**Toy camera quadcopter: product brief**

**Who needs it, and why**
A toy brand sells to large retail chains and wants an outdoor quadcopter with a live camera for first-time pilots. The chains reopen the price every year.

**What it must do**
- Hover for 0.11 h on one charge, with the rotors taking about 15 W from a 3.7 V supply.
- Send live pictures and store them on a card.
- Show the pilot which end is the front by day, and stay visible at dusk.
- Survive an upright fall of 1 m onto grass.
- Keep its blades off a flat wall that it drifts into, and keep fingers and grass out of the drive.
- Let the pilot change the battery without tools.

**Limits**
- Size ready to fly: 350 x 350 mm in plan, 90 mm high.
- Mass ready to fly: 140 g at most.
- Used outdoors in dry weather.
- Toy safety to EN 71-1 and EN 62115.

**What it must fit**
- The brand's 3.7 V single-cell charger, which has a keyed two-pole connector of 2.0 mm pitch.
- The brand's 2.4 GHz transmitter.
- A microSD card, 15 x 11 x 1 mm.

**Volume and price**
- 100,000 a year.
- Aim: US$14 ex works, without transmitter and charger. Expect pressure for less each year.

**The maker**
- A plastics moulder with a hand-assembly line.
- Its presses don't fill large shells thinner than 0.9 mm.
- The assembly benches carry one size of screwdriver bit.

---

## What 140 g asks of four rotors

At the mass limit each rotor lifts 0.140 x 9.81 / 4 = 0.34 N in hover. Air power falls as the disc grows, so rotor size comes first. I assume that 57% of the shaft power becomes useful air power.

| Rotors | Ideal air power, all four | Shaft power | Verdict |
|---|---|---|---|
| 55 mm, on the motor shaft | 10.6 W | 19 W | over the 15 W supply before motor losses |
| 133 mm, geared | 4.4 W | 7.7 W | chosen |

On a 160 mm square, 133 mm rotors leave 27 mm between neighbouring discs and fit the plan limit with their guards. Two turn each way, so their torques cancel.

## Cheap motors need a gear

I estimate 3.8 mN m at 4,700 rpm for each rotor in hover, at a craft mass of 136 g. A 7 x 20 mm brushed motor gives 0.69 mN m/A. Driving the rotor directly it would need 3.8 / 0.69 + 0.1 = 5.6 A and lose 5.6² x 0.8 = 25 W. Brushless motors could do it, but each needs a three-phase driver where a brushed one needs a single transistor. The price aim rules them out.

One spur stage of 9 and 56 teeth (6.2 to 1, taken at 90%) settles it:

| State | Current per motor | Rotor torque |
|---|---|---|
| Hover | 1.1 A | 3.8 mN m |
| Lasting limit | 1.2 A | 4.2 mN m |
| Full throttle, charged cell | 1.4 A | 5.0 mN m |
| Controller's limit | 2 A | 7.3 mN m |

Full throttle is therefore for short climbs only. I estimate a lift of 1.3 times the weight on a charged cell and 1.1 times at 3.7 V, both still to be tested. At 3.5 V full throttle only just hovers and leaves nothing to steer with, so the controller must land the craft sooner; that voltage isn't set yet.

## Holding a 9.75 mm gear centre in plastic

If the shell held the motor and a second piece the rotor shaft, two tolerances would add up at teeth of 0.3 mm module. One acetal frame holds both, and one slide of its mould forms the motor's socket and the upper bush's seat. Teeth thinned by 0.1 mm in all take up what error remains.

The 1.5 mm steel shaft runs in two bronze bushes, 12.85 mm apart at their centres. Lift pulls the gear's hub against the lower bush. The frame passes it on through a gusset under the pod cover, and through its screw. A hexagon drives the propeller; a screw only keeps it on.

## The shell is the airframe

A circuit board could also be the frame. Four arms of 96 x 10 mm would add 38 cm² to a 12 cm² four-layer board, which costs too much. I use two ABS shells with 0.9 mm walls, the thinnest that our presses fill at this size. The body is 14 mm deep below the seam and the arms 8 mm. Twelve screws close the shells.

Separate covers close the pods. The motors stand 12.9 mm above the seam under local hoods, while the pod decks stay at 5.6 mm.

## What meets the wall and the ground

Each rotor turns inside a full ring at the height of its blade tips. A rim over the outward 91° alone would save about 9 g in all, but a child's fingers and thin branches would reach the blades' inward sides. A rim 7 mm above the tips would let fingers in under it. Three spokes hold the ring's outward side, and two more, from the ends of the guard's shoe, its inward side. Neighbouring rings stand 1.7 mm apart. Against a flat wall a ring reaches 159 mm from the centre and the blade tips 146.5 mm, so the tips are 12.5 mm clear before the guard bends, though its spokes pass only about 8 mm from them. The blades stay open from above and below.

A 1 m fall brings 0.14 x 9.81 x 1 = 1.4 J. Two looped PP skids take it, and ribs in the belly lead it to the screw posts at the arms' roots. The camera hangs 8.1 mm above the floor. Stopping within that distance would mean 1.4 / 0.0081 = 170 N on average, so a hard landing relies on the grass giving way too.

## A battery changed by hand

The 600 mAh cell, 25 x 42 x 8.2 mm, slides in from the rear. I allow 16 g for it. A screwed lid would need a tool. A door with a moulded hairpin latch needs neither a tool nor a metal spring. The pilot draws the plug, pushes the door's tab toward the hinge and pulls the cell out by a film tab.

All four motors at their limit, with the logic, draw about 8.5 A. That is 14 times the cell's capacity per hour against its rating of 25, and the plug is rated at 9 A.

## Board and leads

The 34 mm square board lies over the battery bay. Each arm carries two motor leads and two lamp leads, soldered to the board with a bead of glue beside each pad. The aerial is 31 mm, a quarter wave at 2.4 GHz. The camera plugs into the belly with three wires.

## Materials and processes

At 100,000 craft a year moulds pay, and drive pieces run at 400,000.

| Pieces | Material | Process and what it asks |
|---|---|---|
| Shells, pod covers, battery cover and door, camera case | ABS | moulded, drafted, no slides |
| Guards, skids, propellers, gear caps, light covers | PP, which bends before it breaks | moulded |
| Motor frame | acetal | moulded, two slides |
| Main gear, propeller sleeve | acetal | moulded |
| Pinion | PA6 | moulded |
| Rotor shaft | stainless steel 304 | cut wire, ends reduced and knurled |
| Battery pad | foam | die-cut |
| Boards | FR4 | etched, reflowed |
| Motors, bushes, cell, connectors, switch, aerial, camera module, memory card, screws | bought | |

One guard and one drive serve all four corners. All 48 screws are 1.4 mm cross-head, for one bit.

## Assembly and service

1. Lamps, light covers and gear caps go into the lower shell.
2. Each drive is built aside, dropped in and held by one screw.
3. Sockets, switch and board follow, and the leads are soldered.
4. Pod covers go on, then the upper shell, screwed from below.
5. Battery cover, camera, skids, guards and propellers finish it.

A propeller comes off with one screw. A motor is slow to reach: all four propellers and guards, the upper shell and the pod cover come off first, because the rings reach over the upper shell and the pod cover's ears lie under it.

## Check against the brief

| Target | Verdict |
|---|---|
| 350 x 350 x 90 mm | met: 318 x 318 x about 68 mm |
| 140 g | to be weighed: I estimate 136 g for the pieces, which leaves only 4 g for the leads, the solder and the boards' components; these must be added up, and the mouldings lightened if they weigh more |
| Rotors about 15 W | over by 1 W on paper, and to be tested: 4 x 1.08 A x 3.7 V = 16.0 W at 136 g; more at 140 g. A better propeller must save it, or the buyer be asked to allow it |
| 0.11 h hover | to be tested: 0.6 Ah / (4 x 1.08 A + 0.4 A) = 0.127 h at 136 g, where 0.5 Ah would last only 0.106 h; that the cell gives the 0.52 Ah for 0.11 h before its voltage makes the craft land, and 8.5 A at the motors' limit, is to be tested too |
| Live pictures, microSD | slot fits: 11.6 x 1.6 mm for a card of 11 x 1 mm; picture link to be tested |
| Front seen by day | met: red propellers and guards in front, white behind |
| Visible at dusk | four lamps; to be tested |
| 1 m fall | to be tested; the camera may touch. The skids' strength and give under 170 N must be worked out before release, and the skids made taller or thicker if they fall short |
| Blades off a flat wall | 12.5 mm free before the guard bends; its give in a bump to be tested |
| Drive closed to fingers and grass | capped from below; to be tested |
| Battery without tools | no tool needed; the latch's force and its strain, estimated at 1.2%, to be tested |
| EN 71-1, EN 62115 | to be tested, above all the blades, still open from above and below, and the tool-free door; if that fails it needs a screw, against the brief, and the buyer's consent |
| Charger connector | two poles and 2.0 mm pitch match; key and polarity to be tested |
| 2.4 GHz transmitter | to be tested |
| Outdoor use in dry weather | to be tested; the vents are open to splashes |
| 100,000 a year | moulds suit it; driving 48 screws a craft by hand is not yet timed |
| US$14 | not costed, nor are savings for later years, and both must be before moulds are ordered; brushed motors, shared pieces and shell moulds without slides serve it |
| 0.9 mm shells, one bit | met: walls drawn at 0.9 mm, and 48 cross-head screws all of 1.4 mm |

design.py (build123d, millimetres) builds the pieces and their assembly, and ends with product, the parts list, where each made piece names the folder of its shop programs. Its other words: bodies: what moves as one, the first standing still; joins: how the copies of a body hold; joints: a tree, each at 0 in the pose drawn; after: joints that move first; holds_by: the pair that keeps a setting, or hand, or load; couples: gears, screws, belts and cables; cables: drawn only; order: each copy with the way it comes from, and how far; show: about six seconds of the product at work; limbs: a latch, tab or flap that bends as part of its piece; yearly: how many are made in a year; spec: the ratings, loads, sizes and flows of such a product; drives: what moves each axis; balances: it walks, flies, swims or balances. Part 1 of 2:

FILE: design.py
"""Toy camera quadcopter: four geared brushed rotors on a moulded X-shaped shell. The front is toward -Y."""
import math
from copy import deepcopy
from functools import cache

from build123d import *


# ---- Layout. Heights count from the seam between the shells; u runs out along an arm, v across it.
SEAM = 44  # above the floor
ROTOR_PITCH = 160
REACH = ROTOR_PITCH / math.sqrt(2)
ARMS = {"front right": 225, "front left": 315, "rear left": 45, "rear right": 135}
BLADE_ANGLES = (148, 39, 115, 66)
HANDS = (1, -1, 1, -1)  # 1 turns anticlockwise, seen from above
WALL, COVER_WALL = 0.9, 1.1  # the least that ABS fills
DRAFT, SHUT = 1.5, 3  # degrees; the second where steel shuts on steel
LEAD_IN = 0.3

# ---- Skin. A station: u, v of the seam; u, v of the upper crease and the fullness of that flank; u, v of the lower crease.
STATIONS = [
    (24.7, 24.7, 18.7, 18.7, 0.5, 18.6, 18.6),
    (31, 20.2, 25.8, 13.5, 0.5, 26.2, 13.8),
    (42, 16.4, 39, 9.4, 0.48, 39.3, 10.3),
    (53, 14.3, 51.5, 6.8, 0.48, 51.7, 8.5),
    (61, 12.9, 60, 5.4, 0.5, 60.1, 7.4),
    (69, 11.5, 68, 4.2, 0.53, 68.2, 6.8),
    (81, 9.4, 80.3, 2.8, 0.62, 80.4, 5.9),
    (91, 8.9, 91, 2.9, 0.68, 91, 5.7),
    (99, 11.2, 101, 5.6, 0.7, 100.2, 8.2),
    (106, 13.7, 107.2, 9, 0.7, 106.6, 11.4),
    (114, 14.7, 114, 10.8, 0.7, 114, 12.6),
    (121.4, 12.8, 119.6, 9.4, 0.7, 120.3, 10.9),
    (127.3, 7.4, 123.8, 5.4, 0.7, 125.1, 6.3),
    (129.5, 0, 125.3, 0, 0.7, 126.8, 0),
]
BELLY_FULLNESS = 0.7
FLANK_LEAN = 0.09  # the flanks' slope at the seam
DECK = 5.6  # top of the pods
CROWN_R, CROWN_TOP, CROWN_STEP = 24.5, 16.3, 0.35
BACK = [(CROWN_R + 0.7, 14.3), (45, 12.6), (62, 10.7), (83, 7.9), (96, 6.1), (104, DECK)]  # radius, height of the arms' upper facets
BELLY_BLEND = 14
BELLY, KEEL = 14, 8  # depth of the body and of the arms
BELLY_STEP = (55, 70)  # radii between which the belly rises to the arms
COVER_JOINT = 83  # where the upper shell meets a pod cover
JOINT_GAP = 0.1
VENT_COUNT, VENT_PITCH, VENT_WIDTH = 4, 3.6, 1.4
UPPER_VENT = (46.6, 12.4, 4, 108)  # u, v, length, angle of the first slot
LOWER_VENT = (47, 8, 3.8, 115)
RIB_STATIONS = (1, 2, 5)
RIB_DEPTH = 2.3

# ---- Screws: thread-forming, cross head
SCREW_D, SCREW_L, PILOT_D, CLEAR_D, HEAD_ROOM_D = 1.4, 6, 1.1, 1.7, 3.1
BOSS_D, POST_D = 3.1, 4.9
ARM_SCREW = (78, 6.2)  # u, v
NECK_SCREW = (97.3, 7)
TIP_SCREW, TIP_BOSS_D, TIP_SPIGOT_D = 13.5, 5.2, 2.8  # beyond the rotor, under the guard
ROOT_SCREW, ROOT_POST, ROOT_JOINT = 30, 7, 6.2  # u; heights of the post's top and of the boss's tip in it
ARM_SEAT, NECK_SEAT, ROOT_SEAT = -1.5, -3.1, 5
EAR = 1.1  # thickness of what lies between a post and its boss
SPIGOT = 0.7

# ---- Drive
MODULE, PINION_TEETH, GEAR_TEETH, SHIFT = 0.3, 9, 56, 0.4
BACKLASH = (0.03, 0.07)  # off the pinion's teeth and the gear's: they still run with their centres 0.1 close
MOTOR_X = -MODULE * (PINION_TEETH + GEAR_TEETH) / 2  # from the rotor, within 0.05: one slide of the frame's mould carries both pins
MOTOR_D, MOTOR_L, MOTOR_SHAFT_D, MOTOR_SHAFT_L = 7, 20, 1, 5.2  # 720 coreless can
FLOOR = WALL - KEEL  # inside of a pod; the motor and its frame stand here
PINION_Z, PINION_W = -11.6, 3.2
GEAR_Z, GEAR_W, GEAR_WEB, GEAR_HUB_D, GEAR_HUB_L = -11, 2, 0.9, 3.6, 6
SHAFT_D, SHAFT_L, SHAFT_POINT = 1.5, 26, 0.2
LAND_D, LAND_L, KNURL_L = 1.35, 4, 3  # the shaft's reduced ends: the knurl rises from them to 1.45, under the bushes' bore of 1.54
CRUSH = 0.08  # a press fit's interference across its flats
PRESS = 0.02
BUSH_D, BUSH_L, BUSH_PLAY, BUSH_PROUD = 3, 2.5, 0.04, 0.2
END_PLAY = 0.15  # set with a feeler, by pressing the gear along the shaft
TUBE_D, TUBE_TOP = 5, 10.3
TUBE_FOOT = GEAR_Z + GEAR_HUB_L + END_PLAY + BUSH_PROUD
SOCKET_D, SOCKET_TOP, BAND_H = 8.8, 12, 2
POD_OPENING, PILOT_PLAY = (9.6, 4.7), 0.15  # radii about the rotor and the motor
TONGUE_X, TONGUE_W, TONGUE_T = -18.8, 4.2, 1.5
SLEEVE_Z = TUBE_TOP + BUSH_PROUD + END_PLAY
SLEEVE_AF, SLEEVE_TOP, COLLAR_D, COLLAR_H = 3.4, 20.4, 4.6, 1.5

# ---- Propeller. A blade section: radius, leading edge y, z, trailing edge y, z, thickness.
PROP_R, HUB_D, HUB_FOOT, HUB_SEAT = 66.5, 6.4, 12.4, 21.4
BLADE_ROOT = [(0, 3.7, 22.3, -3.7, 22.3, 2.3), (4.7, 4.5, 23, -5, 21.2, 2), (9.4, 5.9, 23.6, -8.2, 19.6, 1.6), (14, 6.9, 23.9, -11.6, 18, 1.25)]
BLADE_TIP = (PROP_R + 0.5, 5.2, 22.4, -4.8, 20.7, 0.9)
BLADE_EDGE, CAMBER, TIP_R = 0.7, 0.08, 2.2
PROP_SCREW_L = 5  # the hexagon drives the hub; the screw only keeps it on, locked by the thread that it forms

# ---- Pod cover and gear cap
HOOD_X, HOOD_R, HOOD_TOP, HOOD_END, HOOD_DRAFT = -11.2, 6.2, 15.7, -7.6, 3.5
SPINE_R, SPINE_TOP = 3.2, 7.6
CAP = (11.9, 6.6)  # radii about the rotor and the motor
CAP_DEPTH, CAP_ROUND, CAP_WALL = 6, 3, 0.9
BARB, HOOK_PLAY, CATCH_PLAY = 0.7, 0.16, 0.2
CAP_CATCH, CAP_HOOK_W, CAP_BARB = -1.9, 5.2, 0.8
CAP_LIP, CAP_PLAY = 1.3, 0.1  # a lip under the pod stands inside the cap and takes a push from the side

# ---- Guard
RIM_R, RIM_Z, RIM_W, RIM_H = 78, 21.8, 2.3, 3  # a full ring at the height of the blade tips
SPOKE_ANGLE, SPOKE_D = 34, (3.4, 2.6, 1.9)  # at the root, the brace and the rim
INNER_SPOKE_ANGLE, INNER_SPOKE_D = 120, (2.8, 2.3, 1.9)  # where they meet the rim; they start from the shoe's ends
SPOKE_LINE = [(11.8, 7.4), (53, 8.1), (74.5, 8.5), (RIM_R, RIM_Z)]  # root, start of the bend, its corner, end
BRACE_R, BRACE_D = 52, 2.2
SHOE_R, SHOE_X, SHOE_W, SHOE_H = 8.5, 4.3, 3, 3.6
GUARD_PEG_X, PEG_D, PEG_PLAY = 0.6, 2, 0.2

# ---- Skids: one half of the centre line, x, y and height above the floor
SKID_W, SKID_T = 5.4, 4.4  # an oval rod
SKID_LINE = [(33.6, 29, 29.2), (34.2, 32.3, 19), (35.2, 35.4, 9.4), (37.9, 37.7, 3.6), (41.8, 37.4, 2.3), (45.4, 34.2, 2.3), (48, 26, 2.3), (45.8, 14, 2.9), (43.4, 0, 4)]
SKID_PEG, SKID_SCREW, SKID_PAD_T = SKID_LINE[0][:2], (27.6, 23), 2.4
SKID_PEG_D, SKID_PLAY = 2.5, 0.3
GUSSET_W, GUSSET_H = 3, 3.4  # under each foot, which it makes stronger than the leg

# ---- Lamps
TROUGH_U, TROUGH_L, TROUGH_W, TROUGH_ROOF = 77.5, 25, 6.6, -5.1
LAMP_L, LAMP_W, LAMP_R, LAMP_T = 20, 6.2, 1, 0.8
LAMP_PADS = [(-8.2, 1), (-8.2, -1)]
LENS_WALL, LENS_FOOT, LENS_CATCH, LENS_HOOK_W = 0.8, -9.8, -0.5, 2.6

# ---- Battery bay
CELL = (25, 42, 8.2)  # 802540 pouch with its protection circuit
PULL_TAB = (8, 20, 0.2)  # of film, taped under the cell; its end stands out under the door
BAY_W, BAY_FRONT, BAY_ROOF = 29, -21, -8.5  # the cover's walls guide the cell from the mouth to the front
PORCH_HALF, PORCH_FRONT = 16.1, 28  # the bay widens round the door's hinge and catch
TRAY_BOTTOM, TRAY_REAR, TRAY_PLAY = -19.1, 34, 0.15
TRAY_FLOOR = TRAY_BOTTOM + COVER_WALL
TRAY_HALF = BAY_W / 2 - TRAY_PLAY
TRAY_FRONT = BAY_FRONT + TRAY_PLAY
TRAY_TOP = BAY_ROOF - 2 * TRAY_PLAY
TRAY_SCREW = (18.2, 15.5)
CELL_Y = BAY_FRONT + 1.5 + CELL[1] / 2
CELL_REAR = CELL_Y + CELL[1] / 2
DOOR_PIN, DOOR_PIN_D, DOOR_T, DOOR_PLAY, DOOR_SWING = (14.2, 32), 1.6, 1.6, 0.2, 120
DOOR_FOOT, DOOR_TOP, DOOR_DRAFT = TRAY_FLOOR + 0.4, BAY_ROOF - 0.25, 0.5
CELL_STOP_X, CELL_STOP_W, CELL_STOP_T, CELL_PLAY = -17.5, 5, 1.2, 0.5  # a rib on the door, with a pad at its end, keeps the cell forward
# The door's latch is a hairpin spring. 2 N on its tab, toward the hinge, free it, and the same push swings the door open.
LATCH_T, LATCH_BEND, LATCH_R = 1.1, (-24.1, -6.7), 1.7  # the bend's centre from the hinge, and its middle radius
JAMB, JAMB_PLAY, LATCH_CATCH = (-13.6, 32.5), 0.2, 0.8  # the corner that the barb hooks behind
BARB_ROOM, SILL_ROOM = 0.4, 0.3  # behind the barb and ahead of the tab: the barb swings rearward as it draws back, and the door gives way inward
LATCH_TAB, LATCH_DROP, LATCH_ROOM, LATCH_SWING = 6.5, 3, 1.35, 8.8  # the door's end stops the spring before it yields
LATCH_ROOT = (LATCH_BEND[0] - 1.2, LATCH_BEND[1] - 1.2)  # the spring's free leg turns about this point of the bend
STRAPS, STRAP_W = (-4, 6), 5  # across the bay's roof
PAD = (18, 4, 2)  # foam, squeezed to 1.3
BATTERY_SOCKET, CAMERA_SOCKET = (20.4, 7.5), (-20.8, 0)  # in the belly, on either side of the bay
POWER_SOCKET, POWER_PLUG = (5, 7.2, 7), (3, 5.2, 10)  # two poles, 2.0 mm pitch
MX_SOCKET, MX_PLUG, PLUG_DEPTH = (3.2, 5.5, 4.2), (2.2, 4.2, 5.2), 3.4  # three poles, 1.25 mm pitch
SOCKETS = [(BATTERY_SOCKET, POWER_SOCKET), (CAMERA_SOCKET, MX_SOCKET)]
LEAD_X, LEAD_SLOT_W, LEAD_BEND = 7, 4.2, 4.4  # the cell's lead leaves through a slot in the cover's floor, which the door shuts
SWITCH, SWITCH_X, SWITCH_Y, KNOB, SWITCH_TRAVEL = (8.6, 4, 3.8), 3, 31.4, 2, 2

# ---- Flight board
BOARD, BOARD_R, BOARD_T, BOARD_Z, BOARD_HOLE, BOARD_HOLE_D = 34, 2, 1, -2.2, 14, 1.7
EDGE_PAD = 15.4
MOTOR_PADS = [(EDGE_PAD, 9.6), (EDGE_PAD, 7.4)]  # of the rear left arm; the others are turned copies
LIGHT_PADS = [(9.6, EDGE_PAD), (7.4, EDGE_PAD)]
BATTERY_PADS = [(-4, 15), (-0.8, 15)]
SWITCH_PADS = [(2.4, EDGE_PAD), (4.6, EDGE_PAD)]
CAMERA_PADS = [(-EDGE_PAD, -2.2), (-EDGE_PAD, 0), (-EDGE_PAD, 2.2)]
AERIAL_PAD, AERIAL_D, AERIAL_L = (0, -EDGE_PAD), 0.7, 31  # a quarter wave at 2.4 GHz

# ---- Camera
CAMERA_W, CAMERA_FRONT, CAMERA_REAR, CAMERA_Z, CAMERA_HALF = 26, -18.4, 19, -30.5, 5.4
CAMERA_CORNERS, CAMERA_ROUND, CAMERA_DRAFT = (7, 4), 2.4, 9  # corners at the nose and the tail
BEZEL_D, BEZEL_FRONT, LENS_D, LENS_HOLDER = 9.8, -21.2, 6, 7.6
CAMERA_SCREWS = [(x, y) for x in (-8.4, 8.4) for y in (-8.5, 13.5)]
MODULE_BOARD, MODULE_Y, MODULE_Z = (22, 27, 0.8), 2.5, -1.5
CAMERA_HEAD, CAMERA_SEAT = -1.5, 1  # the screws' heads and the battery cover's posts clamp both halves between them
CARD = (15, 11, 0.8)  # microSD
CARD_X = CAMERA_W / 2 - CARD[0] / 2 + 0.8  # proud by the stroke that frees it
CAMERA_VENTS = (-2.5, 1, 4.5, 8)


# ---- Shapes that many pieces use

def turned(profile):
    """A solid of revolution about Z through (radius, height) corners."""
    return Solid.revolve(Face(Wire.make_polygon([(r, 0, z) for r, z in profile])), 360, Axis.Z)


def slope(degrees):
    return math.tan(math.radians(degrees))


def boss(d, tip, root):
    """A drafted round boss, d across at its tip."""
    return turned([(0, tip), (d / 2, tip), (d / 2 + abs(root - tip) * slope(1), root), (0, root)])


def peg(d, tip, root):
    """A plain peg with a lead-in at its tip."""
    back = math.copysign(LEAD_IN, root - tip)
    return turned([(0, tip), (d / 2 - LEAD_IN, tip), (d / 2, tip + back), (d / 2, root), (0, root)])


def bore(d, mouth, end, lead=LEAD_IN):
    """The room of a plain hole with a lead-in at its mouth."""
    step = math.copysign(lead, end - mouth)
    return turned([(0, mouth), (d / 2 + lead, mouth), (d / 2, mouth + step), (d / 2, end), (0, end)])


def polygon(across_flats, sides=6):
    with BuildSketch() as outline:
        RegularPolygon(across_flats / 2, sides, major_radius=False)
    return outline.sketch


def press_seat(d, mouth, end, sides=6, lead=LEAD_IN):
    """The room of a press fit with its lead-in. Its flats crush on the round part, so that the plastic grips without splitting."""
    foot = mouth + math.copysign(lead + CRUSH, end - mouth)
    return tapered(polygon(d - CRUSH, sides), mouth, end, 0) + turned([(0, mouth), (d / 2 + lead, mouth), (d / 2 - CRUSH, foot), (0, foot)])


def screw_well(seat, mouth, end, d=HEAD_ROOM_D):
    """The room of a screw whose head bears at seat: a drafted well from mouth, and a clearance hole on to end."""
    r = d / 2
    return turned([(0, mouth), (r + abs(mouth - seat) * slope(1), mouth), (r, seat), (CLEAR_D / 2, seat), (CLEAR_D / 2, end), (0, end)])


def tapered(outline, wide, narrow, angle=DRAFT):
    """An outline drawn from one height to another, leaning in by angle."""
    face = outline.faces()[0].moved(Location((0, 0, wide)))
    face = face if face.normal_at().Z * (narrow - wide) > 0 else -face
    return Solid.extrude_taper(face, (0, 0, narrow - wide), angle) if angle else Solid.extrude(face, (0, 0, narrow - wide))


def oblong(length, width, radius=0, at=(0, 0)):
    with BuildSketch() as outline:
        with Locations(at):
            RectangleRounded(length, width, radius) if radius else Rectangle(length, width)
    return outline.sketch


def fin(length, width, tip, root, at=(0, 0), radius=0):
    """A drafted block or rib, length x width at its tip."""
    more = abs(tip - root) * slope(1)
    if radius:
        return Solid.make_loft([Pos(0, 0, z) * oblong(length + 2 * m, width + 2 * m, radius + m, at).wire() for z, m in ((root, more), (tip, 0))], ruled=True)
    block = Solid.make_wedge(length + 2 * more, abs(tip - root), width + 2 * more, more, more, length + more, width + more)
    return Pos(*at, root) * Rot(math.copysign(90, tip - root), 0, 0) * Pos(-length / 2 - more, 0, -width / 2 - more) * block


def teardrop(big, small, small_x=MOTOR_X):
    """The hull of a circle about the rotor and one about the motor."""
    nx = (big - small) / small_x
    ny = math.sqrt(1 - nx * nx)
    a, b = Vector(big * nx, big * ny), Vector(small_x + small * nx, small * ny)
    c, d = Vector(b.X, -b.Y), Vector(a.X, -a.Y)
    return Face(Wire([Edge.make_three_point_arc(d, (big, 0), a), Edge.make_line(a, b), Edge.make_three_point_arc(b, (small_x - small, 0), c), Edge.make_line(c, d)]))


def prism(corners, width, plane=Plane.XZ):
    """A polygon in a plane, drawn out to both sides."""
    face = Face(Wire.make_polygon([plane.from_local_coords((a, b, -width / 2)) for a, b in corners]))
    return Solid.extrude(face, plane.z_dir * width)


def hook(face, thick, root, catch, barb=BARB):
    """Section of a snap arm whose outer face lies at face, with its barb outward."""
    land = catch + CATCH_PLAY
    lean = (land - root) * slope(0.6)
    return [(face - thick, root), (face, root), (face + lean, land), (face + barb, land), (face + barb, land + 0.5), (face, land + 1.6), (face - thick + 1.4 * lean, land + 1.6)]


def wedge(width, root, tip, plane):
    """A long slab square to a plane, width across at root, that narrows toward tip."""
    half, less = width / 2, abs(tip - root) * slope(SHUT)
    return prism([(-half, root), (half, root), (half - less, tip), (less - half, tip)], 4 * RIM_R, plane)


def pattern(shapes, places):
    return [place * shape for place in places for shape in shapes]


def corners(x, y):
    return [Pos(sx * x, sy * y) for sx in (-1, 1) for sy in (-1, 1)]


def both(u, v):
    return [Pos(u, v), Pos(u, -v)]


def polar(r, degrees, z=0):
    return Vector(r * math.cos(math.radians(degrees)), r * math.sin(math.radians(degrees)), z)


def between(rows, x):
    """The value at x on the straight lines through rows."""
    for (x0, y0), (x1, y1) in zip(rows, rows[1:]):
        if x <= x1:
            return y0 + (y1 - y0) * max(x - x0, 0) / (x1 - x0)
    return rows[-1][1]


ON_FLOOR = (Align.CENTER, Align.CENTER, Align.MIN)
ON_ARMS = [Rot(0, 0, angle) for angle in ARMS.values()]
ON_PODS = [arm * Pos(REACH, 0) for arm in ON_ARMS]


# ---- The skin from which the shells and pod covers are cut. side: 1 above the seam, -1 below.

def flank(station, side, inset, t):
    """A point of the flank's section at a station, from the seam (t = 0) to the crease (t = 1), inset from the outside."""
    seam = Vector(station[:2])
    crease, full = (Vector(station[2:4]), station[4]) if side > 0 else (Vector(station[5:]), BELLY_FULLNESS)
    height = between(BACK if side > 0 else list(zip(BELLY_STEP, (BELLY, KEEL))), crease.length)
    run, knee = (crease - seam).length, full * height
    inward, up = (2 * t * (1 - t) * a + t * t * b for a, b in ((FLANK_LEAN * knee, run), (knee, height)))
    way = Vector(*((1 - 2 * t) * a + t * b for a, b in ((FLANK_LEAN * knee, run), (knee, height)))).normalized()
    return seam + (crease - seam) / run * (inward + inset * way.Y) + Vector(0, 0, side * (up - inset * way.X))


def rail(half):
    """The line from one pod's tip, past the waist, to the next, through one point a station."""
    steps = [math.dist(a[:2], b[:2]) for a, b in zip(STATIONS, STATIONS[1:])]
    along = [sum(steps[:k]) for k in range(len(STATIONS))]
    points = half[::-1] + [Vector(p.Y, p.X, p.Z) for p in half[1:]]
    pace = (half[-1] - half[-2]).length / steps[-1]
    return Edge.make_spline(points, [Vector(0, pace), Vector(-pace, 0)], parameters=[along[-1] - s for s in along[::-1]] + [along[-1] + s for s in along[1:]], scale=False)


def lens(side, inset, arc):
    """A sector of the body of revolution that gives the arms' upper facets, or the belly."""
    rim, past = REACH + 25, -2 * side
    with BuildPart() as body:
        with BuildSketch(Plane.XZ.rotated((0, 0, -arc / 2))):
            with BuildLine():
                if side > 0:
                    back = [(r, z - inset) for r, z in BACK]
                    start, end = (0, back[0][1]), (rim, DECK - inset)
                    Line(start, back[0])
                    Spline(back, tangents=((1, -0.07), (1, 0)))
                    Line(back[-1], end)
                else:
                    start, end = (0, inset - BELLY), (rim, inset - KEEL)
                    FilletPolyline(start, (BELLY_STEP[0] - inset / 5, start[1]), (BELLY_STEP[1] - inset / 5, end[1]), end, radius=BELLY_BLEND)
                Polyline(end, (rim, past), (0, past), start)
            make_face()
        revolve(axis=Axis.Z, revolution_arc=arc)
    return body.part


@cache
def skin(side, inset=0, arc=90):
    """Half of one arm along X, from the middle to the pod's tip (of all four with arc 360). With an inset it is the room inside, which reaches 0.5 past the seam."""
    rows = [[flank(s, side, inset, t) for s in STATIONS] for t in (0, 0.3, 0.6, 0.9, 1.17)]
    rows[0] = [Vector(p.X, p.Y, -0.5 * side if inset else 0) for p in rows[0]]
    rails, turns = [rail(row) for row in rows], [Rot(0, 0, 90 * k) for k in range(4)]
    lid = rail([Vector(p.X, p.Y, 22 * side) for p in rows[-1]])
    quarter = [Shell.make_loft([Wire([edge]) for edge in rails]).face(), Face.make_surface_from_curves(rails[-1], lid)]
    faces = pattern(quarter, turns) + [Face(Wire(pattern([edge], turns))) for edge in (rails[0], lid)]
    return (Solid(Shell(faces)).fix() & lens(side, inset, arc)).solid()


def crown(inset):
    """The low dome in the middle of the upper shell."""
    r, z = CROWN_R - inset, BACK[0][1] - inset
    with BuildPart() as dome:
        with BuildSketch(Plane.XZ):
            with BuildLine():
                TangentArc((0, CROWN_TOP - inset), (r, z + CROWN_STEP), tangent=(1, 0))
                Polyline((r, z + CROWN_STEP), (r + 0.6, z - 0.3), (0, z - 0.3), (0, CROWN_TOP - inset))
            make_face()
        revolve(axis=Axis.Z)
    return dome.part


def four_arms(arm):
    first, *others = (turn * deepcopy(arm.solid()) for turn in ON_ARMS)
    return first.fuse(*others, glue=True)


def flank_ribs(side, stations, tab=False):
    """Ribs up the inside of both flanks of one arm; a tab stands past the seam and locates the other shell."""
    ribs = []
    for station in (STATIONS[k] for k in stations):
        seam = Vector(station[:2])
        inward = (flank(station, side, 0, 1) - seam)
        plane = Plane(seam, x_dir=(inward.X, inward.Y, 0), z_dir=(inward.Y, -inward.X, 0))
        outer, inner = ([plane.to_local_coords(flank(station, side, inset, t)) for t in ts] for inset, ts in ((WALL / 2, (0.04, 0.2, 0.4, 0.6, 0.8)), (RIB_DEPTH, (0.55, 0.3))))
        foot = [(RIB_DEPTH, -1.4 * side), (WALL + 0.65, -1.4 * side), (WALL + 0.3, 0.2 * side)] if tab else [(RIB_DEPTH, 2 * side)]
        section = prism([(p.X, p.Y) for p in outer[0 if tab else 1:] + inner] + foot, 2, plane)
        rib = section & Plane(seam, x_dir=plane.x_dir) * fin(40, 0.8, -1.5 * side, 17 * side)
        ribs += [rib.solid(), rib.solid().mirror(Plane.XZ)]
    return ribs


def vents(first, wide, narrow):
    """The slots in both flanks of one arm."""
    u, v, length, angle = first
    slot = tapered(oblong(length + 0.3, VENT_WIDTH + 0.3, 0.6), wide, narrow, 1)
    return [Pos(u + k * VENT_PITCH, s * (v - k * VENT_PITCH / 5.5)) * Rot(0, 0, s * angle) * slot for k in range(VENT_COUNT) for s in (-1, 1)]


def beyond_joint(way):
    """All that lies outboard (way 1) or inboard (-1) of the joint at a pod cover, with its gap and draft."""
    u = COVER_JOINT - way * JOINT_GAP / 2
    return prism([(u + way * 3 * slope(1), -3), (u - way * 20 * slope(1), 20), (u + way * 200, 20), (u + way * 200, -3)], 60 if way > 0 else 400)


# ---- Shells and covers

def make_upper_shell():
    screws = both(*ARM_SCREW)
    with BuildPart() as arm:
        add(skin(1))
        # Two bosses at the arm's end, tied to the flanks, one at its root, and ribs
        fittings = pattern([boss(BOSS_D, EAR, 10)], screws) + pattern([fin(1, 3, EAR, 10)], both(ARM_SCREW[0], ARM_SCREW[1] + 2.5))
        fittings += [Pos(ROOT_SCREW, 0) * boss(BOSS_D, ROOT_JOINT, CROWN_TOP)]
        add(skin(1, WALL).cut(*fittings), mode=Mode.SUBTRACT)
        add(beyond_joint(1), mode=Mode.SUBTRACT)
        add(flank_ribs(1, RIB_STATIONS[1:]))
        add(vents(UPPER_VENT, 14, 1) + pattern([bore(PILOT_D, EAR, ARM_SEAT + SCREW_L + 0.5)], screws), mode=Mode.SUBTRACT)
        add(Pos(ROOT_SCREW, 0) * bore(PILOT_D, ROOT_JOINT, ROOT_SEAT + SCREW_L + 2), mode=Mode.SUBTRACT)
    with BuildPart() as shell:
        add(four_arms(arm.part))
        add(crown(0))
        add(crown(WALL), mode=Mode.SUBTRACT)
        # Two ribs hold the switch down
        add([rib for x in (-1.8, 1.8) for rib in (fin(WALL, 6, JOINT_GAP, 16, (SWITCH_X + x, SWITCH_Y + 1.5)) & skin(1, WALL / 2).rotate(Axis.Z, 45)).solids()])
    return shell.part


def arm_fittings():
    """Screw posts, the lamp's trough and the catches that stand in an arm of the lower shell."""
    below = -BELLY - 1
    parts = pattern([boss(POST_D, 0, below)], [*both(*ARM_SCREW), *both(*NECK_SCREW), Pos(REACH + TIP_SCREW, 0)])
    parts += pattern([fin(1.6, 3, 0, below)], both(NECK_SCREW[0], NECK_SCREW[1] + 3.2))
    parts += [fin(TROUGH_L + 2 * WALL, TROUGH_W + 2 * WALL, TROUGH_ROOF + WALL, below, (TROUGH_U, 0), 2.7)]
    parts += [fin(1.1, LENS_HOOK_W, LENS_CATCH, below, (TROUGH_U + s * (TROUGH_L / 2 + 0.55), 0)) for s in (-1, 1)]
    parts += [Pos(REACH + TONGUE_X, 0) * boss(BOSS_D, 0, below), fin(3, WALL, LENS_CATCH - 1, below, (REACH + TONGUE_X - 2.4, 0))]
    return parts + pattern([fin(1.2, 5, CAP_CATCH, below)], both(REACH, CAP[0] + 2))


def root_well():
    """The room of the screw that draws the shells together at an arm's root."""
    return Pos(ROOT_SCREW, 0) * screw_well(ROOT_SEAT, -BELLY - 1, ROOT_JOINT)


def cap_lip():
    lip = tapered(teardrop(*(r - CAP_WALL - CAP_PLAY for r in CAP)), -KEEL, -KEEL - CAP_LIP)
    return Pos(REACH, 0) * lip.chamfer(LEAD_IN, None, lip.faces().sort_by(Axis.Z)[0].edges())


def arm_openings():
    """What is open from below in an arm of the lower shell."""
    below = -BELLY - 1
    parts = pattern([screw_well(ARM_SEAT, below, 0)], [*both(*ARM_SCREW), Pos(REACH + TIP_SCREW, 0)])
    parts += pattern([screw_well(NECK_SEAT, below, -SPIGOT - 0.1)], both(*NECK_SCREW))
    parts += [Pos(REACH, 0) * tapered(teardrop(*POD_OPENING), -KEEL - 2, FLOOR + 0.5, 0), root_well()]
    parts += [tapered(oblong(CAP_HOOK_W + 0.1, 2 * (CAP[0] + HOOK_PLAY), 0, (REACH, 0)), CAP_CATCH + 0.2, -KEEL - 2, -2.5)]
    parts += [fin(TROUGH_L, TROUGH_W, TROUGH_ROOF, below, (TROUGH_U, 0), 1.8)]
    # The slots for the light cover's arms lean on the three sides where steel shuts on steel
    tip, root = LENS_CATCH + 0.2, TROUGH_ROOF - 1
    slots = [tapered(oblong(3, LENS_HOOK_W + 0.3, 0, (TROUGH_U + s * (TROUGH_L / 2 - 0.6), 0)), root, tip, SHUT) for s in (-1, 1)]
    parts += [(slot & fin(TROUGH_L, TROUGH_W, tip, root, (TROUGH_U, 0))).solid() for slot in slots]
    return parts + [fin(2.6, 4, TROUGH_ROOF + 1.5, TROUGH_ROOF - 1, (TROUGH_U + LAMP_PADS[0][0], 0), 0.5)]


def belly_fittings():
    """Bosses for the board, the battery cover and the skids, and the pockets of the two sockets."""
    floor = WALL / 2 - BELLY
    parts = pattern([boss(BOSS_D, BOARD_Z, floor)], corners(BOARD_HOLE, BOARD_HOLE))
    parts += pattern([boss(BOSS_D, -8.3, floor)], corners(*TRAY_SCREW) + corners(*SKID_SCREW))
    parts += pattern([boss(SKID_PEG_D + SKID_PLAY + 2 * WALL, -10.5, floor)], corners(*SKID_PEG))
    # Ribs hand a landing from each skid's peg and screw to the post at the arm's root
    for sx, sy in ((1, 1), (-1, 1), (-1, -1), (1, -1)):
        leg, screw, post = (Vector(sx * x, sy * y) for x, y, *_ in (SKID_PEG, SKID_SCREW, polar(ROOT_SCREW, 45)))
        parts += [Plane((a + b) / 2, x_dir=b - a) * fin((b - a).length - 2.6, WALL, top, floor) for a, b, top in ((leg, screw, -10.7), (screw, post + (screw - post) / 8, -9))]
    return parts + [fin(x + 0.2 + 2 * WALL, y + 0.2 + 2 * WALL, z + WALL - BELLY, floor, at, 0.8) for at, (x, y, z) in SOCKETS]


def porch(wall):
    """The bay's flared mouth, or with a wall round it. The open door stops on its side."""
    flare, depth = math.radians(DOOR_SWING - 90), 20
    corner = DOOR_PIN[1] + ((PORCH_HALF + wall - DOOR_PIN[0]) * math.cos(flare) - DOOR_T / 2 - wall) / math.sin(flare)
    side = [(PORCH_HALF + wall, PORCH_FRONT - wall), (PORCH_HALF + wall, corner), (PORCH_HALF + wall + depth * math.tan(flare), corner + depth)]
    sections = [Wire.make_polygon([(s * (x + more), y - more, z) for s in (1, -1) for x, y in side[::s]]) for z, more in ((BAY_ROOF + wall, 0), (-BELLY - 1, (BELLY + 1 + BAY_ROOF + wall) * slope(1)))]
    return Solid.make_loft(sections, ruled=True)


def rear_fittings():
    """The bay's walls and roof and the switch's pocket, which run into the rear flank."""
    below = -BELLY - 1
    cheek, stop = SWITCH[0] / 2 + 0.15 + WALL / 2, SWITCH_Y - SWITCH[1] / 2 - 0.15 - WALL / 2
    parts = [fin(WALL, 10, 0, below, (SWITCH_X + s * cheek, stop + 5 - WALL / 2)) for s in (-1, 1)]
    parts += [fin(1.6, WALL, -0.4, below, (SWITCH_X + s * (cheek - 0.6), stop)) for s in (-1, 1)]
    parts += [fin(WALL, 6, -SWITCH[2], below, (SWITCH_X, SWITCH_Y + 1.5))]
    return fin(BAY_W + 2 * WALL, 70, BAY_ROOF + WALL, below, (0, BAY_FRONT + 35 - WALL), 2.9).fuse(porch(WALL), *parts)


def belly_openings():
    """The battery bay with the windows in its roof, and the holes of the belly."""
    parts = [fin(BAY_W, 70, BAY_ROOF, -BELLY - 1, (0, BAY_FRONT + 35), 2), porch(0)]
    bars = [BAY_FRONT, *STRAPS, -BAY_FRONT]
    parts += [fin(21, b - a - STRAP_W, BAY_ROOF + 1.5, BAY_ROOF - 1, (0, (a + b) / 2), 1.5) for a, b in zip(bars, bars[1:])]
    parts += pattern([bore(PILOT_D, -BELLY, -8.3)], corners(*TRAY_SCREW) + corners(*SKID_SCREW))
    parts += pattern([bore(SKID_PEG_D + SKID_PLAY, -BELLY, -10.5)], corners(*SKID_PEG))
    parts += [Pos(*DOOR_PIN) * bore(DOOR_PIN_D + DOOR_PLAY, BAY_ROOF, BAY_ROOF + 1.5, 0.15)]
    # A ledge over each socket takes the push of its plug
    return parts + [fin(x + play, y + play, z + more - BELLY, -BELLY - 1, at) for at, (x, y, z) in SOCKETS for play, more in ((0.2, 0), (-1, 1.5))]


def knob_notch():
    return fin(KNOB + SWITCH_TRAVEL + 0.8, 4, -(SWITCH[2] + KNOB) / 2 - 0.3, 1, (SWITCH_X, SWITCH_Y + SWITCH[1] / 2 + 2))


def make_lower_shell():
    with BuildPart() as arm:
        add(skin(-1))
        add(skin(-1, WALL).cut(*arm_fittings()), mode=Mode.SUBTRACT)
        add(flank_ribs(-1, RIB_STATIONS, tab=True))
        add([Pos(ROOT_SCREW, 0) * boss(POST_D, ROOT_POST, WALL / 2 - BELLY), cap_lip()])
        holes = pattern([bore(BOSS_D + PEG_PLAY / 2, 0, -SPIGOT - 0.1, 0.2)], both(*NECK_SCREW)) + [Pos(REACH + TONGUE_X, 0) * bore(PILOT_D, 0, -5.4)]
        holes += [Pos(ROOT_SCREW, 0) * bore(BOSS_D + PEG_PLAY, ROOT_POST, ROOT_JOINT, 0.2)]
        add(arm_openings() + vents(LOWER_VENT, -BELLY - 1, -4) + holes, mode=Mode.SUBTRACT)
    with BuildPart() as shell:
        add(four_arms(arm.part))
        add([*(rear_fittings() & skin(-1, WALL / 2, 360).rotate(Axis.Z, 45)).solids(), *belly_fittings()])
        pilots = pattern([bore(PILOT_D, BOARD_Z, BOARD_Z - 5.6)], corners(BOARD_HOLE, BOARD_HOLE))
        add([*belly_openings(), *pilots, knob_notch()], mode=Mode.SUBTRACT)
    return shell.part


def pod_skin(inset):
    """The upper skin of one pod, about its rotor."""
    return skin(1, inset).translate((-REACH, 0, 0)).split(Plane.YZ.offset(COVER_JOINT - REACH - 5)).solid()


def hood(inset):
    """The hood over the motor: round at the back, open toward the rotor."""
    r, end = HOOD_R - inset, HOOD_END + (0.05 if inset else 0)
    outline = Face(Wire([Edge.make_three_point_arc((HOOD_X, r), (HOOD_X - r, 0), (HOOD_X, -r)), *Wire.make_polygon([(HOOD_X, -r), (end, -r), (end, r), (HOOD_X, r)], close=False).edges()]))
    body = tapered(outline, DECK - 2.5, HOOD_TOP - inset, HOOD_DRAFT)
    top = body.faces().sort_by(Axis.Z)[-1].edges().sort_by(Axis.X)[:-1]
    return body.fillet(1.3 - inset, top)


def spine(inset):
    """The wire channel from the joint to the hood."""
    return Solid.make_cylinder(SPINE_R - inset, HOOD_X - 4 - (COVER_JOINT - REACH + 1.5), Plane((COVER_JOINT - REACH + 1.5, 0, SPINE_TOP - SPINE_R), z_dir=(1, 0, 0)))


def pod_windows():
    """What the core opens in a pod cover: the way for the motor frame, the hood's two windows and the notch for the wires."""
    way = tapered(teardrop(TUBE_D / 2 + 1.3, SOCKET_D / 2 + 0.6), 2, DECK + 1.5, 3)
    lights = [Pos(HOOD_X, 0) * Rot(0, 0, s * 128) * tapered(oblong(3, 3, 0, (HOOD_R - 1.2, 0)), 2, 12.2, 3) for s in (-1, 1)]
    notch = tapered(oblong(4, 7.4, 0, (COVER_JOINT - REACH + 0.5, 0)), -1, 5.2, 6)
    return [way, *lights, notch]


def make_pod_cover():
    joint = Pos(-REACH, 0) * beyond_joint(-1)
    neck, ears = both(NECK_SCREW[0] - REACH, NECK_SCREW[1]), both(ARM_SCREW[0] - REACH, ARM_SCREW[1])
    with BuildPart() as cover:
        add(pod_skin(0))
        add([hood(0), spine(0)])
        add(Pos(TIP_SCREW, 0) * boss(TIP_BOSS_D, DECK, 0))
        add(joint, mode=Mode.SUBTRACT)
        # Inside: an end wall, bosses for the neck screws, sockets for the guard, and a pin over the motor
        fittings = [fin(10, 30, -1, 10, (COVER_JOINT - REACH + COVER_WALL + 0.1 - 5, 0)), Pos(TIP_SCREW, 0) * boss(TIP_BOSS_D - 0.1, -1, DECK)]
        fittings += pattern([boss(BOSS_D, -1, 8)], neck) + pattern([fin(1.2, 3, -1, 8)], both(NECK_SCREW[0] - REACH, NECK_SCREW[1] + 2.8))
        fittings += pattern([boss(PEG_D + PEG_PLAY + 2 * COVER_WALL, 2.6, 8)], both(GUARD_PEG_X, SHOE_R))
        add(pod_skin(WALL).fuse(hood(WALL), spine(WALL)).cut(*fittings), mode=Mode.SUBTRACT)
        add(Pos(MOTOR_X, 0) * boss(1.2, FLOOR + MOTOR_L + 0.2, HOOD_TOP - 0.5))
        add(pattern([peg(BOSS_D - 0.04, -SPIGOT, 0.5)], neck))
        # Two ears reach under the upper shell
        reach = COVER_JOINT - ARM_SCREW[0]
        add(pattern([tapered(oblong(reach + 2.3, 3.7, 0, ((reach + 2.3) / 2 - 1.75, 0)), 0, EAR, 0)], ears))
        add(pod_windows(), mode=Mode.SUBTRACT)
        add(pattern([bore(PILOT_D, -SPIGOT, NECK_SEAT + SCREW_L + 0.5)], neck), mode=Mode.SUBTRACT)
        add(pattern([bore(CLEAR_D, 0, EAR, 0.1)], [*ears, Pos(TIP_SCREW, 0)]), mode=Mode.SUBTRACT)
        add(pod_sockets(), mode=Mode.SUBTRACT)
    return cover.part


def pod_sockets():
    """The holes that take the guard's pegs and spigot."""
    r = (TIP_SPIGOT_D + PEG_PLAY / 2) / 2
    spigot = turned([(0, EAR), (r, EAR), (r + 0.08, DECK - 0.2), (r + 0.28, DECK), (0, DECK)])
    return [Pos(TIP_SCREW, 0) * spigot, *pattern([bore(PEG_D + PEG_PLAY, DECK, 2.6)], both(GUARD_PEG_X, SHOE_R))]


def cap_bowl(inset):
    bowl = tapered(teardrop(CAP[0] - inset, CAP[1] - inset), -KEEL, inset - KEEL - CAP_DEPTH, 3)
    return bowl.fillet(CAP_ROUND - inset, bowl.faces().sort_by(Axis.Z)[0].edges())


def cap_hooks(section):
    return (turned(section) & wedge(CAP_HOOK_W, -KEEL - 2, 1, Plane.XZ)).solids()


def make_gear_cap():
    with BuildPart() as cap:
        add(cap_bowl(0))
        add(cap_bowl(CAP_WALL), mode=Mode.SUBTRACT)
        # Two snap arms reach up into the pod
        add(cap_hooks(hook(CAP[0], CAP_WALL, -KEEL, CAP_CATCH, CAP_BARB)))
    return cap.part


def light_bowl(inset):
    top = TROUGH_ROOF - LAMP_T
    bowl = tapered(oblong(TROUGH_L - 0.3 - 2 * inset, TROUGH_W - 0.2 - 2 * inset, 1.9 - inset), top, LENS_FOOT + inset)
    return bowl.fillet(1.6 - inset, bowl.faces().sort_by(Axis.Z)[0].edges())


def light_hooks(section):
    arm = (prism(section, TROUGH_W) & wedge(LENS_HOOK_W, -KEEL, 2, Plane.YZ)).solid()
    return [arm, arm.mirror(Plane.YZ)]


def make_light_cover():
    with BuildPart() as cover:
        add(light_bowl(0))
        add(light_bowl(LENS_WALL), mode=Mode.SUBTRACT)
        add(light_hooks(hook(TROUGH_L / 2 - 0.15, LENS_WALL, TROUGH_ROOF - LAMP_T, LENS_CATCH)))
    return cover.part


# ---- Drive, about the rotor's axis

def frame_base():
    """The ring that seats in the pod: a pilot below, a flange on the floor, and the motor's seat."""
    with BuildPart() as base:
        add(tapered(teardrop(POD_OPENING[0] + 0.7, POD_OPENING[1] + 0.7), FLOOR, FLOOR + 1.1, 0))
        add(tapered(teardrop(POD_OPENING[0] - PILOT_PLAY, POD_OPENING[1] - PILOT_PLAY), FLOOR, FLOOR - 1.1, 0))
        chamfer(base.faces().sort_by(Axis.Z)[0].edges(), LEAD_IN)
        with BuildSketch(Plane.XY.offset(FLOOR - 2)):
            Circle(POD_OPENING[0] - 1)
            with Locations((MOTOR_X, 0)):
                Circle(SOCKET_D / 2 + 0.1, mode=Mode.SUBTRACT)
        extrude(amount=4, mode=Mode.SUBTRACT)
    return base.part


def frame_bores():
    """The motor's socket and the upper bush's seat; the pinion's hole and the lower bush's seat."""
    middle, grip = (TUBE_TOP + TUBE_FOOT) / 2, BUSH_L - BUSH_PROUD
    seats = [press_seat(BUSH_D, end, end - way * grip) + turned([(0, end), (1.1, end), (1, middle), (0, middle)]) for end, way in ((TUBE_TOP, 1), (TUBE_FOOT, -1))]
    return [Pos(MOTOR_X, 0) * press_seat(MOTOR_D, SOCKET_TOP, FLOOR, 12), seats[0]], [Pos(MOTOR_X, 0) * bore(4.2, FLOOR - 1.1, FLOOR, 0.1), seats[1]]


def make_motor_frame():
    ring, band_foot, shoulder = POD_OPENING[0] - 0.2, TUBE_TOP - BAND_H, DECK - WALL - JOINT_GAP
    with BuildPart() as frame:
        add(frame_base())
        with Locations((MOTOR_X, 0, FLOOR)):
            Cylinder(SOCKET_D / 2, SOCKET_TOP - FLOOR, align=ON_FLOOR)
        with Locations((0, 0, TUBE_FOOT)):
            Cylinder(TUBE_D / 2, TUBE_TOP - TUBE_FOOT, align=ON_FLOOR)
        add(tapered(teardrop(TUBE_D / 2 + 0.5, SOCKET_D / 2 - 0.1), band_foot, TUBE_TOP, 0))
        # A web to the motor; a gusset, whose shoulder hands the lift to the pod cover; two spokes to the ring; and the tongue
        add(prism([(MOTOR_X, TUBE_FOOT), (0, TUBE_FOOT), (0, band_foot), (MOTOR_X, band_foot)], 1))
        add(prism([(2, TUBE_FOOT), (3, TUBE_FOOT), (ring - 1, FLOOR + 0.2), (ring, FLOOR + 0.2), (ring, FLOOR + 1.4), (6.2, -3), (5.6, shoulder), (2, shoulder)], 1.2))
        spoke = prism([(2, TUBE_FOOT), (3, TUBE_FOOT), (ring - 1, FLOOR + 0.2), (ring, FLOOR + 0.2), (ring, FLOOR + 1.4), (2, -2.2)], 1.1, Plane.YZ)
        add([spoke, spoke.mirror(Plane.XZ)])
        add(tapered(oblong(MOTOR_X - TONGUE_X, TONGUE_W, 1.6, ((MOTOR_X + TONGUE_X) / 2 - 2.1, 0)), 0, TONGUE_T, 0))
        add(prism([(TONGUE_X + 2.4, 0), (MOTOR_X - 3.8, -4), (MOTOR_X - 3.8, 4.5), (TONGUE_X + 2.4, TONGUE_T)], 1))
        # A window in each side lets the socket spring and the motor cool
        window = Plane.XZ * tapered(oblong(4.6, 12, 0.6, (MOTOR_X, 1)), 6, 0.5)
        add([window, window.mirror(Plane.XZ)], mode=Mode.SUBTRACT)
        add([shape for group in frame_bores() for shape in group], mode=Mode.SUBTRACT)
        add(Pos(TONGUE_X, 0) * bore(CLEAR_D, TONGUE_T, 0, 0.1), mode=Mode.SUBTRACT)
    return frame.part


def toothed(teeth, shift, thinning):
    """The outline of an involute spur gear of 20 degrees, with a tooth on +X."""
    pressure = math.radians(20)
    pitch = MODULE * teeth / 2
    base, root, tip = pitch * math.cos(pressure), pitch + MODULE * (shift - 1.25), pitch + MODULE * (shift + 0.95)
    involute = lambda a: math.tan(a) - a
    thick = MODULE * (math.pi / 2 + 2 * shift * math.tan(pressure)) - thinning
    half = lambda r: math.degrees(thick / 2 / pitch + involute(pressure) - involute(math.acos(min(base / r, 1))))
    start = max(root, base)
    radii, edges = (start, (2 * start + tip) / 3, tip), []
    for centre in (360 * k / teeth for k in range(teeth)):
        up, down = ([polar(r, centre + s * half(r)) for r in radii] for s in (-1, 1))
        feet = [polar(root, centre - half(root)), polar(root, centre + half(root)), polar(root, centre + 360 / teeth - half(root))]
        edges += [Edge.make_three_point_arc(*up), Edge.make_line(up[2], down[2]), Edge.make_three_point_arc(*down[::-1]), Edge.make_line(*feet[1:])]
        if root < base:
            edges += [Edge.make_line(feet[0], up[0]), Edge.make_line(down[0], feet[1])]
    return Face(Wire(edges))


def make_main_gear():
    with BuildPart() as gear:
        extrude(toothed(GEAR_TEETH, -SHIFT, BACKLASH[1]), GEAR_W, dir=(0, 0, 1))
        add(boss(13.6, GEAR_WEB, GEAR_W), mode=Mode.SUBTRACT)
        add(boss(GEAR_HUB_D, GEAR_HUB_L, GEAR_WEB))
        fillet(gear.edges().filter_by_position(Axis.Z, GEAR_WEB - 0.01, GEAR_WEB + 0.01).filter_by(Plane.XY), 0.4)
        with PolarLocations(4.4, 5):
            Cylinder(1.4, 2 * GEAR_W, mode=Mode.SUBTRACT)
        step = LAND_L - 2 * LEAD_IN
        add([press_seat(SHAFT_D, GEAR_HUB_L, step), press_seat(LAND_D, step, 0, lead=0.02)], mode=Mode.SUBTRACT)
    return gear.part


def make_pinion():
    with BuildPart() as pinion:
        extrude(toothed(PINION_TEETH, SHIFT, BACKLASH[0]), PINION_W, dir=(0, 0, 1))
        add([press_seat(MOTOR_SHAFT_D, end, PINION_W / 2, lead=0.15) for end in (0, PINION_W)], mode=Mode.SUBTRACT)
    return pinion.part


def shaft_profile():
    """From the axis round one end, a reduced land and the journal to the other end, which is the same."""
    end = [(0, 0), (LAND_D / 2 - SHAFT_POINT, 0), (LAND_D / 2, SHAFT_POINT), (LAND_D / 2, LAND_L), (SHAFT_D / 2, LAND_L + SHAFT_POINT)]
    return end + [(r, SHAFT_L - z) for r, z in end[::-1]]


def make_rotor_shaft():
    """Both lands are knurled, for the gear and the sleeve."""
    with BuildPart() as shaft:
        with BuildSketch(Plane.XZ):
            Polygon(*shaft_profile(), align=None)
        revolve(axis=Axis.Z)
    return shaft.part


def make_propeller_sleeve():
    with BuildPart() as sleeve:
        add(boss(COLLAR_D, SLEEVE_Z + COLLAR_H, SLEEVE_Z))
        add(tapered(polygon(SLEEVE_AF + 0.15), SLEEVE_Z + COLLAR_H, SLEEVE_TOP, 0.6))
        chamfer(sleeve.faces().sort_by(Axis.Z)[-1].edges(), LEAD_IN)
        add(press_seat(LAND_D, SLEEVE_Z, GEAR_Z + SHAFT_L), mode=Mode.SUBTRACT)
        add(bore(PILOT_D, SLEEVE_TOP, HUB_SEAT - PROP_SCREW_L - 0.6, 0.2), mode=Mode.SUBTRACT)
    return sleeve.part


def camber_line(row, hand, way):
    """One edge, the middle and the other edge of a section; way -1 is the other blade's."""
    r, lead_y, lead_z, trail_y, trail_z, _ = row
    a, b = (Vector(way * r, way * hand * y, z) for y, z in ((lead_y, lead_z), (trail_y, trail_z))[::way])
    return a, (a + b) / 2 + Vector(0, 0, CAMBER * (a - b).length), b


def blade_section(row, hand, way=1):
    """A cambered section, rounded at both edges."""
    (a, middle, b), thick = camber_line(row, hand, way), row[-1]
    inward, up = (b - a).normalized(), (b - a).cross(Vector(hand, 0, 0)).normalized()
    edge, body = up * max(BLADE_EDGE, thick - 1) / 2, up * thick / 2
    c, d = a + inward * BLADE_EDGE / 2.5, b - inward * BLADE_EDGE / 2.5
    arcs = (c + edge, middle + body, d + edge), (d + edge, b, d - edge), (d - edge, middle - body, c - edge), (c - edge, a, c + edge)
    return Wire([Edge.make_three_point_arc(*arc) for arc in arcs])


def propeller(hand):
    with BuildPart() as blade:
        add(Solid.make_loft([blade_section(row, hand) for row in (BLADE_ROOT[-1], BLADE_TIP)], ruled=True))
        with BuildSketch():
            lead, trail = hand * (BLADE_TIP[1] + 0.2), hand * (BLADE_TIP[3] - 0.2)
            Polygon((0, hand * 20), (PROP_R, lead - hand * 0.5), (PROP_R, trail + hand * 0.5), (0, -hand * 25), align=None)
            fillet(vertices().group_by(Axis.X)[-1], TIP_R)
        extrude(amount=30, both=True, mode=Mode.INTERSECT)
    with BuildPart() as prop:
        add(Solid.make_loft([blade_section(row, hand, -1) for row in BLADE_ROOT[:0:-1]] + [blade_section(row, hand) for row in BLADE_ROOT]))
        add([blade.part, blade.part.rotate(Axis.Z, 180)])
        add(boss(HUB_D - 0.3, HUB_FOOT, BLADE_ROOT[0][2]))
        add(hub_socket(), mode=Mode.SUBTRACT)
        add(turned([(0, SLEEVE_TOP), (CLEAR_D / 2, SLEEVE_TOP), (CLEAR_D / 2, HUB_SEAT), (1.42, HUB_SEAT), (1.48, HUB_SEAT + 4), (0, HUB_SEAT + 4)]), mode=Mode.SUBTRACT)
    return prop.part


def hub_socket():
    """The hexagon that the sleeve drives, with its lead-in."""
    return tapered(polygon(SLEEVE_AF + 0.25), HUB_FOOT, SLEEVE_TOP, 0.6) + turned([(0, HUB_FOOT), (2.3, HUB_FOOT), (1.7, HUB_FOOT + 0.6), (0, HUB_FOOT + 0.6)])


def make_propeller_ccw():
    return propeller(1)


def make_propeller_cw():
    return propeller(-1)


# ---- Guard and skid

def spoke_line(root):
    start, corner, end = (Vector(r, 0, z) for r, z in SPOKE_LINE[1:])
    return Wire([Edge.make_line(Vector(root, 0, SPOKE_LINE[0][1]), start), Edge.make_bezier(start, corner, end)])


def guard_spoke(root, widths):
    """A spoke along X. A web fills the nook between it and the rim, where no steel could draw."""
    line, girth = spoke_line(root), list(zip((0, 0.5, 1), widths))
    spoke = Solid.make_loft([Wire.make_circle(between(girth, t) / 2, Plane(line @ t, x_dir=(0, 1, 0), z_dir=line % t)) for t in (k / 16 for k in range(17))])
    inner = RIM_R - RIM_W / 2 + 0.05
    web = prism([(inner - 4 * slope(SHUT), RIM_Z - 4), (RIM_R - 0.1, RIM_Z), (inner, RIM_Z)], SPOKE_D[-1] - 0.2)
    return spoke + web


def inner_spokes():
    """Two spokes from the shoe's ends to the rim's inward side."""
    foot, end = Vector(GUARD_PEG_X, SHOE_R), polar(RIM_R, INNER_SPOKE_ANGLE)
    way = end - foot
    turn = math.degrees(math.atan2(way.Y, way.X))
    return pattern([guard_spoke(RIM_R - way.length, INNER_SPOKE_D)], [Pos(end.X, s * end.Y) * Rot(0, 0, s * turn) * Pos(-RIM_R, 0) for s in (-1, 1)])


def guard_rim():
    section = Wire([Edge.make_ellipse(RIM_H / 2, RIM_W / 2, Plane((RIM_R, 0, RIM_Z), x_dir=(0, 0, 1), z_dir=(0, 1, 0)))])
    return Solid.revolve(Face(section), 360, Axis.Z).rotate(Axis.Z, 80)


def make_guard():
    with BuildPart() as guard:
        with BuildSketch(Plane.XY.offset(DECK)):
            with BuildLine() as shoe:
                Line((GUARD_PEG_X, SHOE_R), (SHOE_X, SHOE_R))
                ThreePointArc((SHOE_X, SHOE_R), (SHOE_X + SHOE_R, 0), (SHOE_X, -SHOE_R))
                Line((SHOE_X, -SHOE_R), (GUARD_PEG_X, -SHOE_R))
            SlotArc(shoe.wire(), SHOE_W)
        extrude(amount=SHOE_H)
        fillet(guard.faces().sort_by(Axis.Z)[-1].edges(), 0.6)
        top, r = DECK + SHOE_H + 0.4, TIP_SPIGOT_D / 2
        add(Pos(TIP_SCREW, 0) * turned([(0, EAR), (r - 0.2, EAR), (r, EAR + LEAD_IN), (r + 0.07, DECK), (POST_D / 2, DECK), (POST_D / 2, top - 0.4), (POST_D / 2 - 0.4, top), (0, top)]))
        add(pattern([peg(PEG_D, DECK - 2.8, DECK), boss(PEG_D + 0.4, top, DECK + 2)], both(GUARD_PEG_X, SHOE_R)))
        add(pattern([guard_spoke(SPOKE_LINE[0][0], SPOKE_D)], [Rot(0, 0, angle) for angle in (-SPOKE_ANGLE, 0, SPOKE_ANGLE)]))
        add(inner_spokes())
        brace = Face(Wire.make_circle(BRACE_D / 2, Plane((BRACE_R, 0, between(SPOKE_LINE, BRACE_R)), x_dir=(0, 0, 1), z_dir=(0, 1, 0))))
        add(Solid.revolve(brace, 2 * SPOKE_ANGLE, Axis.Z).rotate(Axis.Z, -SPOKE_ANGLE))
        add(guard_rim())
        add(Pos(TIP_SCREW, 0) * (bore(PILOT_D, EAR, top) + boss(2.6, top - 1.2, top)), mode=Mode.SUBTRACT)
    return guard.part


def skid_sections(count):
    """Planes square to the skid's centre line, each with its X level."""
    line = Edge.make_spline(SKID_LINE + [(x, -y, z) for x, y, z in SKID_LINE[-2::-1]])
    return [Plane(line @ (k / count), x_dir=(line % (k / count)).cross(Vector(0, 0, 1)), z_dir=line % (k / count)) for k in range(count + 1)]


def skid_gusset():
    """Under a foot, from the leg along X to the screw's head."""
    run = math.dist(SKID_PEG, SKID_SCREW) - HEAD_ROOM_D / 2 - 0.3
    return prism([(0, 0), (run, 0), (0, -GUSSET_H)], 2 * GUSSET_W) & wedge(GUSSET_W, 0, -GUSSET_H - 1, Plane.YZ)


def make_skid():
    """The left skid, standing on z = 0; turned half round it is the right one."""
    belly = SEAM - BELLY
    with BuildPart() as skid:
        add(Solid.make_loft([Wire([Edge.make_ellipse(SKID_W / 2, SKID_T / 2, plane, 90, 450)]) for plane in skid_sections(60)]))
        for s in (-1, 1):
            leg, screw = (SKID_PEG[0], s * SKID_PEG[1]), (SKID_SCREW[0], s * SKID_SCREW[1])
            with BuildSketch(Plane.XY.offset(belly)):
                SlotCenterPoint(((leg[0] + screw[0]) / 2, (leg[1] + screw[1]) / 2), leg, SKID_T + 0.2)
            extrude(amount=-SKID_PAD_T)
            add(Plane((*leg, belly - SKID_PAD_T), x_dir=Vector(screw) - Vector(leg)) * skid_gusset())
            add(Pos(*leg) * peg(SKID_PEG_D, belly + 3, belly))
            add(Pos(*screw) * bore(CLEAR_D, belly - SKID_PAD_T, belly, 0.1), mode=Mode.SUBTRACT)
    return skid.part


# ---- Battery cover and door

def tray_outline(inset, rear):
    with BuildSketch() as outline:
        with Locations((0, (TRAY_FRONT + inset + rear) / 2)):
            Rectangle(2 * (TRAY_HALF - inset), rear - TRAY_FRONT - inset)
        fillet(vertices().group_by(Axis.Y)[0], 2.2 - inset)
    return outline.sketch


def tray_vents():
    return [fin(5, 1.5, TRAY_FLOOR + 0.5, TRAY_BOTTOM - 0.5, (x, y), 0.6) for x in (-7.5, 7.5) for y in (-16.5, -13, -3, 0.5, 4, 7.5)]


def tray_openings():
    """The lead's slot in the floor, and the window over which the cover holds the battery's socket in its pocket."""
    start = CELL_REAR + LEAD_BEND - 1.2
    slot = fin(LEAD_SLOT_W, 12, TRAY_FLOOR + 0.5, TRAY_BOTTOM - 0.5, (LEAD_X, start + 6), 1)
    return [slot, tapered(oblong(POWER_PLUG[0] + 0.9, POWER_PLUG[1] + 0.6, 0, BATTERY_SOCKET), -BELLY, -BELLY - EAR, 0)]


def jamb(wall):
    """The pocket in the cover's wall for the door's barb, outside the cell's way, or the bulge round it."""
    (x, y), deep, inner = JAMB, JAMB[0] - LATCH_CATCH - 0.3, COVER_WALL - TRAY_HALF
    if wall:
        return Face(Wire.make_polygon([(inner - 0.5, y - 4.3), (inner + 0.5, y - 4.3), (inner + 0.5, TRAY_REAR), (deep - wall, TRAY_REAR), (deep - wall, y - 2.2)]))
    return Face(Wire.make_polygon([(inner + 0.5, y - 3.9), (inner + 0.5, TRAY_REAR + 0.5), (x - 0.7, TRAY_REAR + 0.5), (x, y + 0.8), (x, y), (deep, y), (deep, y - 1.4)]))


def make_battery_cover():
    pin_x, pin_y = DOOR_PIN
    with BuildPart() as tray:
        add(tapered(tray_outline(0, TRAY_REAR), -BELLY, TRAY_BOTTOM, 1))
        fillet(tray.faces().sort_by(Axis.Z)[0].edges().sort_by(Axis.Y)[:-1], 1)
        add(tapered(tray_outline(0, TRAY_REAR), -BELLY, TRAY_TOP, 1))
        add([tapered(jamb(COVER_WALL), -BELLY, z, 1) for z in (TRAY_BOTTOM, TRAY_TOP)])
        # Four ears, and a flange under the battery's socket
        add(pattern([tapered(oblong(7, 4.6, 1.8, (0, 0)), -BELLY, -BELLY - EAR, 0)], corners(TRAY_SCREW[0] - 1.2, TRAY_SCREW[1])))
        add(tapered(oblong(POWER_SOCKET[0] + 7, POWER_SOCKET[1] + 8.6, 1.8, (BATTERY_SOCKET[0] - 2, BATTERY_SOCKET[1] + 2.6)), -BELLY, -BELLY - EAR, 0))
        add([tapered(outline, BAY_ROOF, TRAY_FLOOR, 0.7) for outline in (tray_outline(COVER_WALL, TRAY_REAR + 5), jamb(0))], mode=Mode.SUBTRACT)
        # The door's lower bearing, with room for its knuckle
        add(fin(4, 6, TRAY_FLOOR, BAY_ROOF, (pin_x, pin_y + 1.7)), mode=Mode.SUBTRACT)
        add(Pos(pin_x, pin_y) * boss(DOOR_PIN_D + 2.6, TRAY_BOTTOM, TRAY_FLOOR))
        add(Pos(pin_x, pin_y) * bore(DOOR_PIN_D + DOOR_PLAY, TRAY_FLOOR, TRAY_BOTTOM, 0.15), mode=Mode.SUBTRACT)
        # A lead-in for the cell on the floor's edge
        add(prism([(TRAY_REAR - 0.8, TRAY_FLOOR), (TRAY_REAR, TRAY_FLOOR - LEAD_IN), (TRAY_REAR, TRAY_FLOOR)], CELL[0] - 1, Plane.YZ), mode=Mode.SUBTRACT)
        posts = [Pos(*at) for at in CAMERA_SCREWS]
        add(pattern([boss(BOSS_D, CAMERA_Z + CAMERA_SEAT, TRAY_BOTTOM)], posts))
        add(pattern([bore(PILOT_D, CAMERA_Z + CAMERA_SEAT, CAMERA_Z + CAMERA_SEAT + 4.6, 0.2)], posts), mode=Mode.SUBTRACT)
        add(pattern([bore(CLEAR_D, -BELLY - EAR, -BELLY, 0.1)], corners(*TRAY_SCREW)), mode=Mode.SUBTRACT)
        add(tray_vents() + tray_openings(), mode=Mode.SUBTRACT)
    return tray.part
